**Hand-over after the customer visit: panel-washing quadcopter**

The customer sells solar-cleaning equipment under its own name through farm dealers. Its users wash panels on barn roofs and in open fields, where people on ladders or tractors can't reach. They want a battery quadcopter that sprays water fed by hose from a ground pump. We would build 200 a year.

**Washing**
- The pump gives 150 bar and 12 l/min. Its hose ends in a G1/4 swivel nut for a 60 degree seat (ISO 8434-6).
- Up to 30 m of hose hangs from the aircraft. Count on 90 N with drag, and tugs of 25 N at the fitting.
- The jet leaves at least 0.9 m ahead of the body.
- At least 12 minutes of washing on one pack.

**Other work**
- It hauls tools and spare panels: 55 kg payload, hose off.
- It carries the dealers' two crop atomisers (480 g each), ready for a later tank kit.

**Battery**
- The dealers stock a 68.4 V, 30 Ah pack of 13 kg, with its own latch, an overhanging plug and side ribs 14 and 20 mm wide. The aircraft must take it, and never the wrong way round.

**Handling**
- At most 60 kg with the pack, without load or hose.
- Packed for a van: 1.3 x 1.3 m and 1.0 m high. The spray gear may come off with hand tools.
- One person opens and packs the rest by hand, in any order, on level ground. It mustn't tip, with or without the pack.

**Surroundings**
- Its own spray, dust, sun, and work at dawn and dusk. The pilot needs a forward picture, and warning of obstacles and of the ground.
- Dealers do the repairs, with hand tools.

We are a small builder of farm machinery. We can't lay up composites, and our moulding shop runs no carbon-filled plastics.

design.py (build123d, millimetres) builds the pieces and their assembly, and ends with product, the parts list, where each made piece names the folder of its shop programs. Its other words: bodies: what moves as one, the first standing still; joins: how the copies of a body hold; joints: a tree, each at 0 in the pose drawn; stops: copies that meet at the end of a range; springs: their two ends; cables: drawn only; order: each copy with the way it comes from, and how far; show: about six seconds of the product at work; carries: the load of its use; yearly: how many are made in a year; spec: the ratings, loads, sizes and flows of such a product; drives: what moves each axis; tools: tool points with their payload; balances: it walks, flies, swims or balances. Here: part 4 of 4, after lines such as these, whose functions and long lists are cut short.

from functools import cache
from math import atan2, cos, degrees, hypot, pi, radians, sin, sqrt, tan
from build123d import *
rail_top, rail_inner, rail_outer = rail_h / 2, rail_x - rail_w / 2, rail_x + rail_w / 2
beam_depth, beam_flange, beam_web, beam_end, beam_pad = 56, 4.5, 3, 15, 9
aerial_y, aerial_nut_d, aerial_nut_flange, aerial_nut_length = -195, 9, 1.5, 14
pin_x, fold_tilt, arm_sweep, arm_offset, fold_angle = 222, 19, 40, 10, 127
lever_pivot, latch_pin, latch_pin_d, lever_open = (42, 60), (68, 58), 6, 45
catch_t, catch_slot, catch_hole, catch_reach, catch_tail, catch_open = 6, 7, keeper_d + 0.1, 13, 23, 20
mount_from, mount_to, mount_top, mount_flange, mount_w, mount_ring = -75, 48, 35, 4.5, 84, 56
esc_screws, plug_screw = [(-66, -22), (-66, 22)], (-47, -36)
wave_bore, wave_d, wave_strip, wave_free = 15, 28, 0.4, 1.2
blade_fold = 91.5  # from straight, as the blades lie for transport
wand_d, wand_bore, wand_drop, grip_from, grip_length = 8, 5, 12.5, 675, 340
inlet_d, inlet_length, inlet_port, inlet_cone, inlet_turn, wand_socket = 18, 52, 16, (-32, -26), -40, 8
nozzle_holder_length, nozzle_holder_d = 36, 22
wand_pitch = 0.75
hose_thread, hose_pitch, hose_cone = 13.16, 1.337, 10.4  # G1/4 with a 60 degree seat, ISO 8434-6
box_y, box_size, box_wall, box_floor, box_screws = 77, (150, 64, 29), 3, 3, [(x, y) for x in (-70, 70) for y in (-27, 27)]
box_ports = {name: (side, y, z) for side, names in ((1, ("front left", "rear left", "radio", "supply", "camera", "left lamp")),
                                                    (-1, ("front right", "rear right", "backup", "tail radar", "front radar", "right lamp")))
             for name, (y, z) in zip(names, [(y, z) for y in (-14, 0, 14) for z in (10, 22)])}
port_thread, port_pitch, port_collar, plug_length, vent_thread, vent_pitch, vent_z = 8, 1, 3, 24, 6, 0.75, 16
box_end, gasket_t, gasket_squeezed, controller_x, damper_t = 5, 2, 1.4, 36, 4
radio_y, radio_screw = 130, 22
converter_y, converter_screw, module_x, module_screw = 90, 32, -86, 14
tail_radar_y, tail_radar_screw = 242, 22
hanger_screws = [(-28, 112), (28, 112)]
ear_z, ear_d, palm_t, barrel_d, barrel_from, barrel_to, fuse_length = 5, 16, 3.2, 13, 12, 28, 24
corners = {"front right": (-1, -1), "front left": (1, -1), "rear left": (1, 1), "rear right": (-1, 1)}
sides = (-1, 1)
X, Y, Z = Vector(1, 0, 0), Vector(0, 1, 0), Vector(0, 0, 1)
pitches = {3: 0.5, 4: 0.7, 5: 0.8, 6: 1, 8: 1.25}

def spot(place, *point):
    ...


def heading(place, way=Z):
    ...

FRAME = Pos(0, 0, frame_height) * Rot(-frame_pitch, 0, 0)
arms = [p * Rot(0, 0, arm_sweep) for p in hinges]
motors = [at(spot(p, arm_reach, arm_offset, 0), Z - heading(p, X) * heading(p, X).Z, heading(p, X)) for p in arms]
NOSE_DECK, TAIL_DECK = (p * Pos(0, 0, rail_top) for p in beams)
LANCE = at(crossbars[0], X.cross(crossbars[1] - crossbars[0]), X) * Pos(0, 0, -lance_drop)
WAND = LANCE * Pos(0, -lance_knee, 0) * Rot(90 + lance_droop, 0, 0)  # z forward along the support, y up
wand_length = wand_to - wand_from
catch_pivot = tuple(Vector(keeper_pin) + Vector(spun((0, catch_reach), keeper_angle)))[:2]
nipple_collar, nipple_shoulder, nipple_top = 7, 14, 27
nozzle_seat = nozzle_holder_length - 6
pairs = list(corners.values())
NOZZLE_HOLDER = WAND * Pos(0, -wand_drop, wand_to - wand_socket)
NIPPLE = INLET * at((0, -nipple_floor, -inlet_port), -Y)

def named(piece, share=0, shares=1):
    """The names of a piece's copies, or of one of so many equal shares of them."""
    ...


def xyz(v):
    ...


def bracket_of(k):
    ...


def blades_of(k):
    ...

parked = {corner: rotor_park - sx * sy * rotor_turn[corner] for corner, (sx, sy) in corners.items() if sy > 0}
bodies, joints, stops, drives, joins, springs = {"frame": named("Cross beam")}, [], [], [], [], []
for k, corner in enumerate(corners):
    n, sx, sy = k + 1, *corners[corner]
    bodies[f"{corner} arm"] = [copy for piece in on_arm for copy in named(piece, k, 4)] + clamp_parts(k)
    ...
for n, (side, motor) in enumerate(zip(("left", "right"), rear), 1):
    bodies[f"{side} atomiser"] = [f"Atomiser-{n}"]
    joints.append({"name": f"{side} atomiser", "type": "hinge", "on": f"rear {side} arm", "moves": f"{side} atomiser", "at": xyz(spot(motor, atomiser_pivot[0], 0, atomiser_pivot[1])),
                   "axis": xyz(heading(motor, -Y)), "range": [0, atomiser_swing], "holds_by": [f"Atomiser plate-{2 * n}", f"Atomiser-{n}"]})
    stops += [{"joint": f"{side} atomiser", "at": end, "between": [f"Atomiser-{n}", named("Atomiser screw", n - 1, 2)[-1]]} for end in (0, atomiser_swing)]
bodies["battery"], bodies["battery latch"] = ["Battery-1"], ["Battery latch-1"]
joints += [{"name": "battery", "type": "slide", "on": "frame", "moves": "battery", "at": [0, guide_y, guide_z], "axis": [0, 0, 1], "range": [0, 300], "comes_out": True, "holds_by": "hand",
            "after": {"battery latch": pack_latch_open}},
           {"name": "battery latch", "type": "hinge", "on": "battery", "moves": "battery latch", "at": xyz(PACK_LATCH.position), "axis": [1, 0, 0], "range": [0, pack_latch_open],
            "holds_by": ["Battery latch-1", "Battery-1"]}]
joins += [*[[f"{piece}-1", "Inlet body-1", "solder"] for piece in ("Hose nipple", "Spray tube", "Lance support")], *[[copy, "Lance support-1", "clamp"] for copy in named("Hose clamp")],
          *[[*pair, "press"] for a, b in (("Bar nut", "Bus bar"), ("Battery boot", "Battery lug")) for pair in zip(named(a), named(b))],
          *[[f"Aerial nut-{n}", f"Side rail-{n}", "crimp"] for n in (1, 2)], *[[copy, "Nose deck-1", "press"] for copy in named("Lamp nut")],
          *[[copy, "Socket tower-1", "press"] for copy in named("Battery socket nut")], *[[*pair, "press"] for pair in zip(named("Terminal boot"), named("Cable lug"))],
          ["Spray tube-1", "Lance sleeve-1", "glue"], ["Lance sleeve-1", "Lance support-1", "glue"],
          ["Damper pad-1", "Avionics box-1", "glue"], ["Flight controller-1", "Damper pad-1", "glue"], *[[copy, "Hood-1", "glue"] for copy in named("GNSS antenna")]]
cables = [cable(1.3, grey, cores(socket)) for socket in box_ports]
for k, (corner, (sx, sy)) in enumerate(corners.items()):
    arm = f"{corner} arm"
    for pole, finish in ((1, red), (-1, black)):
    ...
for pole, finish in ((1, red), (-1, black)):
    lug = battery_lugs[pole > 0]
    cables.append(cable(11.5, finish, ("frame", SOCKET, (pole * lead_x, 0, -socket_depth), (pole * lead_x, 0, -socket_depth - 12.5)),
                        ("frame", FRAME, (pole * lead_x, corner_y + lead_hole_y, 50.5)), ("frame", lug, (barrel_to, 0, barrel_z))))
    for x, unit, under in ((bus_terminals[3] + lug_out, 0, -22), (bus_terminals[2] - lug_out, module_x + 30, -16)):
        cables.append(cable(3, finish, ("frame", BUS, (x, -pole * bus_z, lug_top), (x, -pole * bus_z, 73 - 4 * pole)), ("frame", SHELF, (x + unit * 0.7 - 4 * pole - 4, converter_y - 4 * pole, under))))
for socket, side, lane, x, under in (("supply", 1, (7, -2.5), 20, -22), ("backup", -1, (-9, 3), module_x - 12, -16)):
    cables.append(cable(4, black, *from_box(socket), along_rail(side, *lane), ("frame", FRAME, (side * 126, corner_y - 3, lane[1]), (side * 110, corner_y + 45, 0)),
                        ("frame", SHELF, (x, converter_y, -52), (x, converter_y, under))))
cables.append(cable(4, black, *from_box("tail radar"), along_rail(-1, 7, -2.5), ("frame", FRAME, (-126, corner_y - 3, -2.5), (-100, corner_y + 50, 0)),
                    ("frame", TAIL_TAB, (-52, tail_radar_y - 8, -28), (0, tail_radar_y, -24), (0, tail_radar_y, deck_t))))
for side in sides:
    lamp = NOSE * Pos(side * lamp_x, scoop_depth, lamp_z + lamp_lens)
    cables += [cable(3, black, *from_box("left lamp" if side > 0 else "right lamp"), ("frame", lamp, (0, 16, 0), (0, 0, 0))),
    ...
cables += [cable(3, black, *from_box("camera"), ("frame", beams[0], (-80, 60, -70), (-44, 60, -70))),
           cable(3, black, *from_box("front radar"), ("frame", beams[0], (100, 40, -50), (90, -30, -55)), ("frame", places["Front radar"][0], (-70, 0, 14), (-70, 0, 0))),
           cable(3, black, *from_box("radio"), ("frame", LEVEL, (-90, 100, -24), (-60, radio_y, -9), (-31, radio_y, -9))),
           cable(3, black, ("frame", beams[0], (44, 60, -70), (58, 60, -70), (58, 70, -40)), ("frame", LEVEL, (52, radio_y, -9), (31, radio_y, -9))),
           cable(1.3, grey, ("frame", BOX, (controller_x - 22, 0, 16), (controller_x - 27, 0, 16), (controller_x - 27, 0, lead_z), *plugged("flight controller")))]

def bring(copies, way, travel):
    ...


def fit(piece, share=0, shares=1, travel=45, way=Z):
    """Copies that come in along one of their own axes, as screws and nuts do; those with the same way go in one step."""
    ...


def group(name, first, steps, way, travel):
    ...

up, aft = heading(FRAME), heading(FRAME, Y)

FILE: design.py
order = [{"put": ["Cross beam-1"]}, bring("Cross beam-2", aft, 10), *fit("Grommet", travel=12), *[step for k in range(4) for step in fit("Port bush", 2 * k, 8, 20)]]
for i, s in enumerate(sides):
    ends = [step for k in range(4) if pairs[k][0] == s for step in (
        *fit("Rail insert", k, 4, 80, Y), *fit("Corner dowel", k, 4, 55),
        *group(f"bracket {k + 1}", bracket_of(k), [*fit("Hinge bush", k, 4, 20), *fit("Port bush", 2 * k + 1, 8, 60), *fit("Stop screw", k, 4, 15)], X * s, 20), *fit("Corner bolt", k, 4))]
    order += group(f"rail {i + 1}", f"Side rail-{i + 1}", [*ends, *fit("Rail spacer", i, 2), *fit("Aerial nut", i, 2, 20)], X * s, 20)
order += fit("Corner screw", travel=100)
order += [*fit("Leg socket", way=-Z), *fit("Socket screw", travel=25)]
for i, side in enumerate(("right", "left")):
    loop = f"Landing loop {side}-1"
    order += group(f"{side} loop", loop, [*[{"put": [c], "along": loop} for c in named("Skid sleeve", i, 2)], {"put": named("Skid tie", i, 2), "in_place": "tied"}], -up, 45)
order += [*fit("Leg bolt"), *fit("Leg nut", travel=12), *fit("Front crossbar"), *fit("Rear crossbar"), *fit("Tee half A", travel=25), *fit("Tee half B", travel=25),
          *fit("Tee screw"), *fit("Tee nut", travel=12), *fit("Lance clamp", travel=20), *fit("Lance clamp screw"), *fit("Lance clamp nut", travel=12),
          *fit("Seat cheek", 0, 4, 10, -Z), *fit("Seat cheek", 2, 4, 10, -Z), bring(named("Tank seat")[:2], up, 30), *fit("Seat cheek", 1, 4, 10), *fit("Seat cheek", 3, 4, 10),
          *fit("Cheek screw"), *fit("Cheek nut", travel=12), *fit("Arm holder", travel=10, way=X), *fit("Holder screw", travel=50), *fit("Holder nut", travel=12),
          *fit("Battery guide", travel=10, way=X), *fit("Battery guide wide", travel=10, way=X), *fit("Guide screw"), *fit("Whip aerial", travel=20)]
for k in range(4):
    n, out, lift = k + 1, heading(arms[k], X), heading(motors[k])
    one = lambda piece, travel=45, way=Z: fit(piece, k, 4, travel, way)
    bearing = lambda which: bring([f"{which} bearing outer-{n}", f"{which} bearing inner-{n}"], -lift, 55)
    motor = [bearing("Upper"), *one("Bearing spacer", way=-Z), bearing("Lower"), *one("Stator"),
             *group(f"rotor {n}", f"Motor bell-{n}", [*one("Motor shaft", 75), *one("Magnet ring", 10, -Z)], lift, 60), *one("Shaft washer"), *one("Shaft screw")]
    if k < 2:
        clamp = [*fit("Clamp screw", k, 2), *fit("Clamp nut", k, 2, 12)]
    else:
        clamp = [*fit("Atomiser plate", 2 * k - 4, 4, 10), *fit("Atomiser", k - 2, 2, 20, Y), *fit("Atomiser plate", 2 * k - 3, 4, 10, -Z), *fit("Atomiser screw", k - 2, 2), *fit("Atomiser nut", k - 2, 2, 12)]
    arm = [*one("Latch pin", 55), *one("Keeper pin", 55), *one("Arm tube", 85, X), *one("Sleeve bolt", 80), *one("Sleeve nut", 15), *one("Motor mount", 150, X),
           *one("Mount bolt", 80), *one("Mount nut", 15), *clamp,
           bring([f"Speed controller-{n}", f"Arm lamp-{n}"], lift, 30), *one("Controller screw"), *one("Power plug", 20, -Y), *one("Plug screw"),
           *group(f"motor {n}", f"Motor base-{n}", motor, lift, 50), *one("Motor screw", 20)]
    order += [*group(f"arm {n}", f"Arm sleeve-{n}", arm, out, 70), *one("Hinge pin", 95), *one("Hinge washer", 20), *one("Hinge nut", 20),
              {**bring(f"Latch lever-{n}", heading(arms[k], Y), 40), "turn": {"at": xyz(spot(arms[k], *lever_pivot, 0)), "axis": xyz(heading(arms[k])), "angle": lever_open - 1}},
              bring(named("Lever spring washer", k, 4), heading(arms[k], Y), 25), *one("Lever screw", 70), *one("Lever nut", 15), *one("Catch spring", 30),
              {"put": [f"Latch catch-{n}"], "turn": {"at": xyz(spot(arms[k], *catch_pivot, 0)), "axis": xyz(-heading(arms[k])), "angle": catch_open - 1}, "from": xyz(heading(arms[k], Y)), "travel": 30},
              *one("Catch pin", 45)]
deck = group("nose deck", "Nose deck-1", [*fit("Lamp nut", travel=5), *fit("Deck grommet", travel=8)], -heading(NOSE_DECK), 10)
bars = [step for i in (0, 1) for step in group(f"bar {i + 1}", f"Bus bar-{i + 1}", fit("Bar nut", i, 2, 5), aft, 20)]
order += [*group("bus", "Bus carrier-1", [*bars, *fit("Bar screw")], aft, 55), *fit("Carrier screw"),
          *[{"put": [c], "path": [xyz(up * (rail_top - beam_flange - 2 - barrel_to - s * ear_z)), xyz(aft * 45)]} for s, c in zip(sides, named("Battery lug"))],
          *fit("Battery lug washer"), *fit("Battery lug screw"), *fit("Battery boot"), *fit("Cable lug"), *fit("Terminal washer"), *fit("Terminal screw"), *fit("Terminal boot"), *fit("Fuse holder"),
          *group("tower", "Socket tower-1", [*fit("Battery socket nut", travel=5), bring(["Battery socket-1", *named("Socket blades")], Z, 20), *fit("Float bush", travel=10),
                                             *fit("Battery socket screw")], -aft, 30), *fit("Tower screw"),
          *fit("Tail strut", travel=10, way=-Z), *fit("Tail strut screw", travel=15),
          *group("tail", "Tail deck-1", [*fit("Converter", travel=30, way=-Z), *fit("Backup converter", travel=30, way=-Z), *fit("Converter screw")], up, 160), *fit("Deck screw", 1, 2),
          *fit("Tail radar"), *fit("Tail radar screw", travel=15),
          *group("avionics", "Avionics box-1", [*fit("Panel socket", travel=10), *fit("Box vent", travel=10), *fit("Hub board"), *fit("Board screw"), *fit("Damper pad"), *fit("Flight controller"),
                                                *fit("Box gasket"), *fit("Box lid"), *fit("Lid screw"), *deck, *fit("Nose strut", travel=10, way=-Z), *fit("Box screw", travel=12),
                                                *fit("Radio", way=-Z), *fit("Radio screw")], -aft, 40), *fit("Deck screw", 0, 2), *fit("Nose strut screw", travel=15), *fit("Cable plug", travel=10),
          *group("front radar", "Radar hanger-1", [*fit("Front radar", travel=10, way=-Z), *fit("Radar screw", travel=15)], aft, 20), bring("Tank seat-3", aft, 10), *fit("Seat screw"),
          bring(["Camera-1", "Camera head-1"], -up, 20), *fit("Camera screw", travel=15),
          *group("hood", "Hood-1", fit("GNSS antenna", travel=90, way=-Z), Z, 90), *fit("Cover screw", 0, 2, 20), *fit("Nose fairing", travel=150, way=-Y),
          *[bring([f"Head lamp-{i + 1}", *named("Lamp lens", i, 2)], -Y, 130) for i in (0, 1)], *fit("Lamp screw"), *fit("Tail cover", travel=130), *fit("Cover screw", 1, 2, 20)]
forward = heading(WAND)
wand = [*fit("Hose nipple", travel=10), *fit("Spray tube", travel=15), bring("Lance support-1", heading(WAND, Y), 15)]
order += [*group("lance", "Inlet body-1", [*wand, bring("Lance sleeve-1", forward, 370), *fit("Nozzle holder", travel=15), *fit("Nozzle seal", travel=15), *fit("Nozzle", travel=20)],
                 -heading(LANCE, Y), 1000), *fit("Lance set screw", travel=15), *fit("Hose clamp", travel=15), *fit("Hose clamp screw"), *fit("Hose clamp nut", travel=12)]
for k in range(4):
    lift, washers = heading(motors[k]), named("Blade washer", k, 4)
    order += [*fit("Propeller hub", k, 4), *fit("Hub screw", k, 4), *fit("Blade sleeve", k, 4), bring(washers[:2], lift, 25), *[bring(blade, lift, 60) for blade in blades_of(k)[::-1 if k % 2 else 1]],
              bring(washers[2:], lift, 25), *fit("Blade spring washer", k, 4, 10), *fit("Hub plate", k, 4), *fit("Blade bolt", k, 4)]
order.append(bring(["Battery-1", "Battery latch-1"], Z, 300))

# ---------------------------------------------------------------- the product


def made(folder, material, finish, **more):
    return {"folder": folder, "material": material, "finish": finish, **more}


def bought(name, finish, material, grams, *threads):
    return {"bought": name, "finish": finish, "material": material, "grams": grams, **({"threads": list(threads)} if threads else {})}


def standard(name, finish="stainless steel"):
    return {"bought": name, "finish": finish}


def thread(d, start, end, male=False, pitch=None):
    return {"male": male, "d": d, "pitch": pitch or pitches[d], "from": list(start), "to": list(end)}


al, al_sheet, anodised, plastic, blue = "aluminium 6061-T6", "aluminium 5052-H32", "#1b1b1d anodised", "#1b1b1d plastic", "#4aa3ee plastic"
esc_name, battery_name = "speed controller 18S 80 V, 200 A peak, potted, with position lamp", "lithium battery 18S 68.4 V 30 Ah, 250 A, 600 A peak, with management board, fuse, thermistor, power button and sprung latch"
motor_name = "frameless outrunner motor 138 x 25, 36 slots, 42 magnets, 45 rpm/V, 68 V"
socket_name, lamp_name, camera_name = "floating battery blade socket 300 A, 600 A peak", "LED head lamp 12 V 8 W", "FPV camera 12 V 3 W with video output, on its bracket"
every = lambda word, value: {f"{corner} {word}": value for corner in corners}
show_spin = 3600

product = {
    "name": "Solar panel cleaning quadcopter",
    "yearly": 200,
    "pieces": {
        "Side rail": made("side_rail", "aluminium 6063-T6", anodised),
        "Rail insert": made("rail_insert", al, "aluminium"),
        "Rail spacer": made("rail_spacer", al, "aluminium"),
        "Cross beam": made("cross_beam", al, anodised),
        "Hinge bracket right": made("hinge_bracket_right", al, anodised),
        "Hinge bracket left": made("hinge_bracket_left", al, anodised),
        "Hinge bush": made("hinge_bush", "phosphor bronze", "bronze"),
        "Hinge pin": made("hinge_pin", "alloy steel 42CrMo4", "zinc steel"),
        "Latch lever": made("latch_lever", al, anodised),
        "Latch catch": made("latch_catch", al, anodised),
        "Catch spring": made("catch_spring", "stainless steel 304", "stainless steel"),
        "Arm sleeve": made("arm_sleeve", al, anodised),
        "Motor mount": made("motor_mount", "aluminium 6063-T6", anodised),
        "Atomiser plate": made("atomiser_plate", al_sheet, anodised),
        "Motor base": made("motor_base", al, anodised),
        "Motor bell": made("motor_bell", al, anodised),
        "Motor shaft": made("motor_shaft", "stainless steel 420", "stainless steel"),
        "Bearing spacer": made("bearing_spacer", "stainless steel 303", "stainless steel"),
        "Propeller hub": made("propeller_hub", "aluminium 7075-T6", anodised),
        "Hub plate": made("hub_plate", al, anodised),
        "Blade sleeve": made("blade_sleeve", "stainless steel 303", "stainless steel"),
        "Blade washer": made("blade_washer", "acetal (POM)", plastic),
        "Blade anticlockwise": made("blade_anticlockwise", "PBT-GF30", "#33322f plastic"),
        "Blade clockwise": made("blade_clockwise", "PBT-GF30", "#33322f plastic"),
        "Arm holder": made("arm_holder", "TPU", plastic),
        "Tank seat": made("tank_seat", al, anodised),
        "Seat cheek": made("seat_cheek", al_sheet, anodised),
        "Leg socket": made("leg_socket", al, anodised),
        "Landing loop right": made("landing_loop_right", al, anodised),
        "Landing loop left": made("landing_loop_left", al, anodised),
        "Skid sleeve": made("skid_sleeve", "rubber EPDM", "black rubber"),
        "Front crossbar": made("front_crossbar", al, anodised),
        "Rear crossbar": made("rear_crossbar", al, anodised),
        "Tee half A": made("tee_half_a", "PA6-GF30", plastic),
        "Tee half B": made("tee_half_b", "PA6-GF30", plastic),
        "Lance clamp": made("lance_clamp", al, anodised),
        "Lance support": made("lance_support", "stainless steel 304", "stainless steel"),
        "Lance sleeve": made("lance_sleeve", "rubber EPDM", "black rubber"),
        "Spray tube": made("spray_tube", "brass C260", "brass", threads=[thread(wand_d, (0, 0, wand_length), (0, 0, wand_length - wand_socket), True, wand_pitch)]),
        "Inlet body": made("inlet_body", "brass C360", "brass"),
        "Hose nipple": made("hose_nipple", "brass C360", "brass", threads=[thread(hose_thread, (0, 0, nipple_top), (0, 0, nipple_shoulder + 2), True, hose_pitch)]),
        "Nozzle holder": made("nozzle_holder", "brass C360", "brass", threads=[thread(wand_d, (0, 0, 0), (0, 0, wand_socket), pitch=wand_pitch)]),
        "Battery guide": made("battery_guide", "acetal (POM)", plastic),
        "Battery guide wide": made("battery_guide_wide", "acetal (POM)", plastic),
        "Socket tower": made("socket_tower", al_sheet, anodised),
        "Bus carrier": made("bus_carrier", "phenolic laminate", "#5a3a22 plastic"),
        "Bus bar": made("bus_bar", "copper", "#c8551e paint"),
        "Tail deck": made("tail_deck", al_sheet, anodised),
        "Nose deck": made("nose_deck", al_sheet, anodised),
        "Tail strut": made("tail_strut", al_sheet, anodised),
        "Nose strut": made("nose_strut", al_sheet, anodised),
        "Radar hanger": made("radar_hanger", al_sheet, anodised),
        "Avionics box": made("avionics_box", al, anodised, threads=[
            *[thread(port_thread, (-s * box_size[0] / 2, y, z), (-s * (box_size[0] / 2 - box_end), y, z), pitch=port_pitch) for s, y, z in box_ports.values()],
            thread(vent_thread, (controller_x, -box_size[1] / 2, vent_z), (controller_x, box_wall - box_size[1] / 2, vent_z), pitch=vent_pitch)]),
        "Box lid": made("box_lid", al_sheet, anodised),
        "Box gasket": made("box_gasket", "foam", "grey rubber"),
        "Damper pad": made("damper_pad", "foam", "grey rubber"),
        "Hub board": made("hub_board", "FR4", "green plastic"),
        "Hood": made("hood", "ASA", blue),
        "Nose fairing": made("nose_fairing", "ASA", blue),
        "Tail cover": made("tail_cover", "ASA", blue),
        "Arm tube": bought("carbon fibre tube 50 x 46 x 807, drilled", plastic, "carbon fibre", 380),
        "Stator": bought(motor_name, "copper", "copper", 1300),
        "Magnet ring": bought(motor_name, anodised, "steel", 370),
        "Speed controller": bought(esc_name, anodised, "aluminium", 380),
        "Arm lamp": bought(esc_name, "white plastic", "PC", 20),
        "Power plug": bought("keyed two-pole power plug 150 A with socket and clip", "#f08a24 plastic", "PA6", 40, thread(4, (*plug_screw, mount_top - mount_flange), (*plug_screw, 22))),
        "Atomiser": bought("centrifugal crop atomiser with stem", plastic, "PA6", 480),
        "Shaft washer": bought("wide washer ISO 7093 8.4 x 24 x 2", "stainless steel", "stainless steel", 6),
        "Hinge washer": bought("heavy washer DIN 7349 8.4 x 21 x 4", "stainless steel", "stainless steel", 9),
        "Blade spring washer": bought(f"wave spring washer {wave_bore} x {wave_d} x {wave_strip}, three waves, {wave_free} high when free", "stainless steel", "stainless spring steel 301", 1.4),
        "Grommet": bought("rubber grommet for an 18 mm hole, 14 bore", "black rubber", "rubber", 2),
        "Port bush": bought("nylon cable bush for a 24 mm hole, 21 bore, 17 long", plastic, "PA6", 2),
        "Corner dowel": bought("hardened dowel pin ISO 8734 8 x 50", "stainless steel", "stainless steel 420", 20),
        "Hose clamp": bought("half shell of a twin tube clamp for 14 mm", plastic, "PA6", 10),
        "Deck grommet": bought("rubber grommet for a 35 mm hole, 31 bore", "black rubber", "rubber", 3),
        "Skid tie": bought("stainless cable tie 4.6 wide, band clip", "stainless steel", "stainless steel", 2),
        "Nozzle": bought("flat jet nozzle 25 degrees, M10 x 1, 1.3 bore", "stainless steel", "stainless steel", 11, thread(10, (0, 0, 0), (0, 0, -9), True, 1)),
        "Battery": bought(battery_name, "#55534f plastic", "PC", 13000),
        "Battery latch": bought(battery_name, "#55534f plastic", "PC", 15),
        "Battery socket": bought(socket_name, plastic, "PA6", 60),
        "Socket blades": bought(socket_name, "brass", "copper", 14),
        "Float bush": bought("rubber bush 12 x 5 with a bonded steel sleeve for M4", "black rubber", "rubber", 1),
        "Battery lug": bought("cranked tube lug 35 mm2 M6 with sleeved barrel", "zinc steel", "copper", 16),
        "Battery lug washer": bought("conical spring washer DIN 6796 6.4 x 14 x 1.5", "stainless steel", "stainless steel", 1.5),
        "Battery boot": bought("insulating cap for an M6 lug", "black rubber", "silicone", 1),
        "Fuse holder": bought("in-line fuse holder with a 5 A 125 V DC fuse", plastic, "PA6", 4),
        "Cable lug": bought("right-angle ring terminal M5 with insulated barrel", "zinc steel", "copper", 5),
        "Terminal boot": bought("insulating boot for an M5 ring terminal", "black rubber", "silicone", 1),
        "Converter": bought("DC-DC converter 80 V to 12 V 10 A, fused, potted", "aluminium", "aluminium", 130, *[thread(4, (s * converter_screw, 0, 0), (s * converter_screw, 0, -9)) for s in sides]),
        "Backup converter": bought("DC-DC converter 80 V to 12 V 2 A, potted", "aluminium", "aluminium", 45, *[thread(4, (s * module_screw, 0, 0), (s * module_screw, 0, -9)) for s in sides]),
        "Tail radar": bought("terrain radar 12 V 4 W", plastic, "PC", 220, *[thread(4, (0, s * tail_radar_screw, 0), (0, s * tail_radar_screw, 9)) for s in sides]),
        "Front radar": bought("obstacle radar 12 V 12 W", plastic, "PC", 750, *[thread(5, (x, 0, 0), (x, 0, -11)) for x, _ in hanger_screws]),
        "Flight controller": bought("flight controller 5 V 2.5 W with inertial sensors and barometer", "dark grey paint", "aluminium", 60),
        "Radio": bought("radio link with receiver, video transmitter and RTK positioning 12 V 8 W", plastic, "aluminium", 80, *[thread(3, (s * radio_screw, 0, 0), (s * radio_screw, 0, -8)) for s in sides]),
        "Whip aerial": bought("whip aerial 2.4 GHz", plastic, "TPE", 15, thread(6, (0, 0, 0), (0, 0, -14), True)),
        "Aerial nut": bought("blind rivet nut M6, flat head", "aluminium", "aluminium", 2, thread(6, (0, 0, aerial_nut_flange), (0, 0, -aerial_nut_length))),
        "GNSS antenna": bought("helix GNSS antenna", plastic, "PC", 20),
        "Panel socket": bought("keyed M8 panel connector with O-ring and leads, IP67, 4 A a pole", "chrome", "brass", 5, thread(port_thread, (0, 0, 0), (0, 0, -box_end), True, port_pitch),
                               thread(port_thread, (0, 0, port_collar + 6), (0, 0, port_collar), True, port_pitch)),
        "Cable plug": bought("keyed M8 cable plug, IP67", plastic, "TPU", 6, thread(port_thread, (0, 0, 0), (0, 0, 6), pitch=port_pitch)),
        "Box vent": bought("membrane vent M6 x 0.75 with O-ring, IP67", "stainless steel", "stainless steel", 3, thread(vent_thread, (0, 0, 0), (0, 0, -5), True, vent_pitch)),
        "Camera": bought(camera_name, plastic, "PA6", 160),
        "Camera head": bought(camera_name, "#77787a plastic", "PC", 70),
        "Head lamp": bought(lamp_name, plastic, "aluminium", 35),
        "Lamp lens": bought(lamp_name, "#d8dadc plastic", "PC", 1),
        "Corner bolt": standard("ISO4762 M6x40", "blackened steel"),
        "Corner screw": standard("ISO4762 M8x50", "blackened steel"),
        "Stop screw": standard("ISO4026 M6x12"),
        "Hinge nut": standard("ISO7040 M8"),
        "Lever screw": standard("ISO7380 M6x60"),
        "Lever nut": standard("ISO7040 M6"),
        "Lever spring washer": standard("DIN137 M6"),
        "Latch pin": standard("ISO2338 6x50"),
        "Keeper pin": standard("ISO2338 4x50"),
        "Catch pin": standard("ISO2338 4x32"),
        "Sleeve bolt": standard("ISO4762 M5x70"),
        "Sleeve nut": standard("ISO7040 M5"),
        "Mount bolt": standard("ISO4762 M5x70", "blackened steel"),
        "Mount nut": standard("ISO7040 M5"),
        "Clamp screw": standard("ISO4762 M5x25", "blackened steel"),
        "Clamp nut": standard("ISO7040 M5"),
        "Atomiser screw": standard("ISO4762 M5x30"),
        "Atomiser nut": standard("ISO7040 M5"),
        "Controller screw": standard("ISO7380 M4x8"),
        "Plug screw": standard("ISO7380 M4x12"),
        "Motor screw": standard("ISO4762 M6x16", "blackened steel"),
        "Upper bearing outer": standard("BEARING 6003"),
        "Upper bearing inner": standard("BEARING 6003"),
        "Lower bearing outer": standard("BEARING 6203"),
        "Lower bearing inner": standard("BEARING 6203"),
        "Shaft screw": standard("ISO7380 M8x16"),
        "Hub screw": standard("ISO4762 M6x20", "blackened steel"),
        "Blade bolt": standard("ISO7380 M8x35", "zinc steel"),
        "Holder screw": standard("ISO7380 M5x45"),
        "Holder nut": standard("ISO7040 M5"),
        "Cheek screw": standard("ISO7380 M5x40"),
        "Cheek nut": standard("ISO7040 M5"),
        "Seat screw": standard("ISO7380 M5x40"),
        "Socket screw": standard("ISO4762 M6x20", "blackened steel"),
        "Leg bolt": standard("ISO7380 M5x40"),
        "Leg nut": standard("ISO7040 M5"),
        "Tee screw": standard("ISO7380 M4x35"),
        "Tee nut": standard("ISO10511 M4"),
        "Lance clamp screw": standard("ISO7380 M4x40"),
        "Lance clamp nut": standard("ISO10511 M4"),
        "Lance set screw": standard("ISO4026 M5x10"),
        "Hose clamp screw": standard("ISO7380 M5x30"),
        "Hose clamp nut": standard("ISO7040 M5"),
        "Nozzle seal": standard("ORING 10x1.5", "black rubber"),
        "Guide screw": standard("ISO7380 M5x40"),
        "Tower screw": standard("ISO7380 M5x10"),
        "Battery socket screw": standard("ISO7380 M4x10"),
        "Battery socket nut": standard("CLINCH M4"),
        "Carrier screw": standard("ISO4762 M5x12"),
        "Bar screw": bought("polyamide screw M4 x 14", "white plastic", "PA6", 0.3, thread(4, (0, 0, 0), (0, 0, -14), True)),
        "Terminal screw": standard("ISO4762 M5x8"),
        "Terminal washer": standard("DIN137 M5"),
        "Bar nut": standard("CLINCH M6"),
        "Battery lug screw": standard("ISO4762 M6x16"),
        "Tail strut screw": standard("ISO7380 M4x8"),
        "Nose strut screw": standard("ISO7380 M4x6"),
        "Deck screw": standard("ISO7380 M4x6"),
        "Converter screw": standard("ISO7380 M4x8"),
        "Tail radar screw": standard("ISO7380 M4x12"),
        "Box screw": standard("ISO7380 M3x10"),
        "Board screw": standard("ISO7380 M3x5"),
        "Lid screw": standard("ISO7380 M3x8"),
        "Radio screw": standard("ISO7380 M3x8"),
        "Camera screw": standard("ISO7380 M4x8"),
        "Radar screw": standard("ISO7380 M5x12"),
        "Cover screw": standard("TAPPING 3.5x13"),
        "Lamp screw": standard("ISO7380 M3x16", "blackened steel"),
        "Lamp nut": standard("CLINCH M3"),
    },
    "bodies": bodies,
    "joins": joins,
    "joints": joints,
    "stops": stops,
    "springs": springs,
    "drives": drives,
    "tools": [{"on": "Nozzle-1", "at": xyz(spot(NOZZLE_HOLDER, 0, 0, nozzle_holder_length)), "payload_kg": 0},
              {"on": "Tank seat-1", "at": xyz(spot(FRAME, 0, 0, rail_top)), "payload_kg": 55}],
    "balances": True,
    "carries": [{"on": named("Tank seat"), "newtons": 540}],
    "cables": cables,
    "order": order,
    "show": [{"move": {**every("blade 1", blade_fold), **every("blade 2", blade_fold)}, "seconds": 1},
             {"move": every("rotor", show_spin), "seconds": 3, "steady": True},
             {"move": {**every("blade 1", 0), **every("blade 2", 0), **every("catch", catch_open)}, "seconds": 0.6},
             {"move": every("latch", lever_open), "seconds": 0.4},
             {"move": {**every("catch", 0), **{f"{corner} rotor": show_spin + angle for corner, angle in parked.items()}}, "seconds": 0.2},
             {"move": every("fold", fold_angle), "seconds": 1.5}],
    "spec": {"grams": 48000,
             "volts": 68.4,
             # Peak lift of a rotor, the jet's recoil, a tug on the hose's end, 30 m of hanging hose with its drag, and the pump's pressure
             "loads": [{"on": "Propeller hub-1", "newtons": 540, "way": [0, 0, 1]}, {"on": "Nozzle holder-1", "newtons": 36, "way": [0, 1, 0]},
                       {"on": "Hose nipple-1", "newtons": 25, "way": [0, 0, -1]}, {"on": "Hose clamp-1", "newtons": 90, "way": [0, 0, -1]}, {"in": "Spray tube-1", "bar": 150}],
             "mates": [["Hose nipple-1", "G1/4"]],
             "flows": [{"of": "water", "bar": 150, "in": xyz(spot(NIPPLE, 0, 0, nipple_top - 2)), "out": xyz(spot(NOZZLE_HOLDER, 0, 0, nozzle_seat + 3)), "bore": 1.2}]},
}
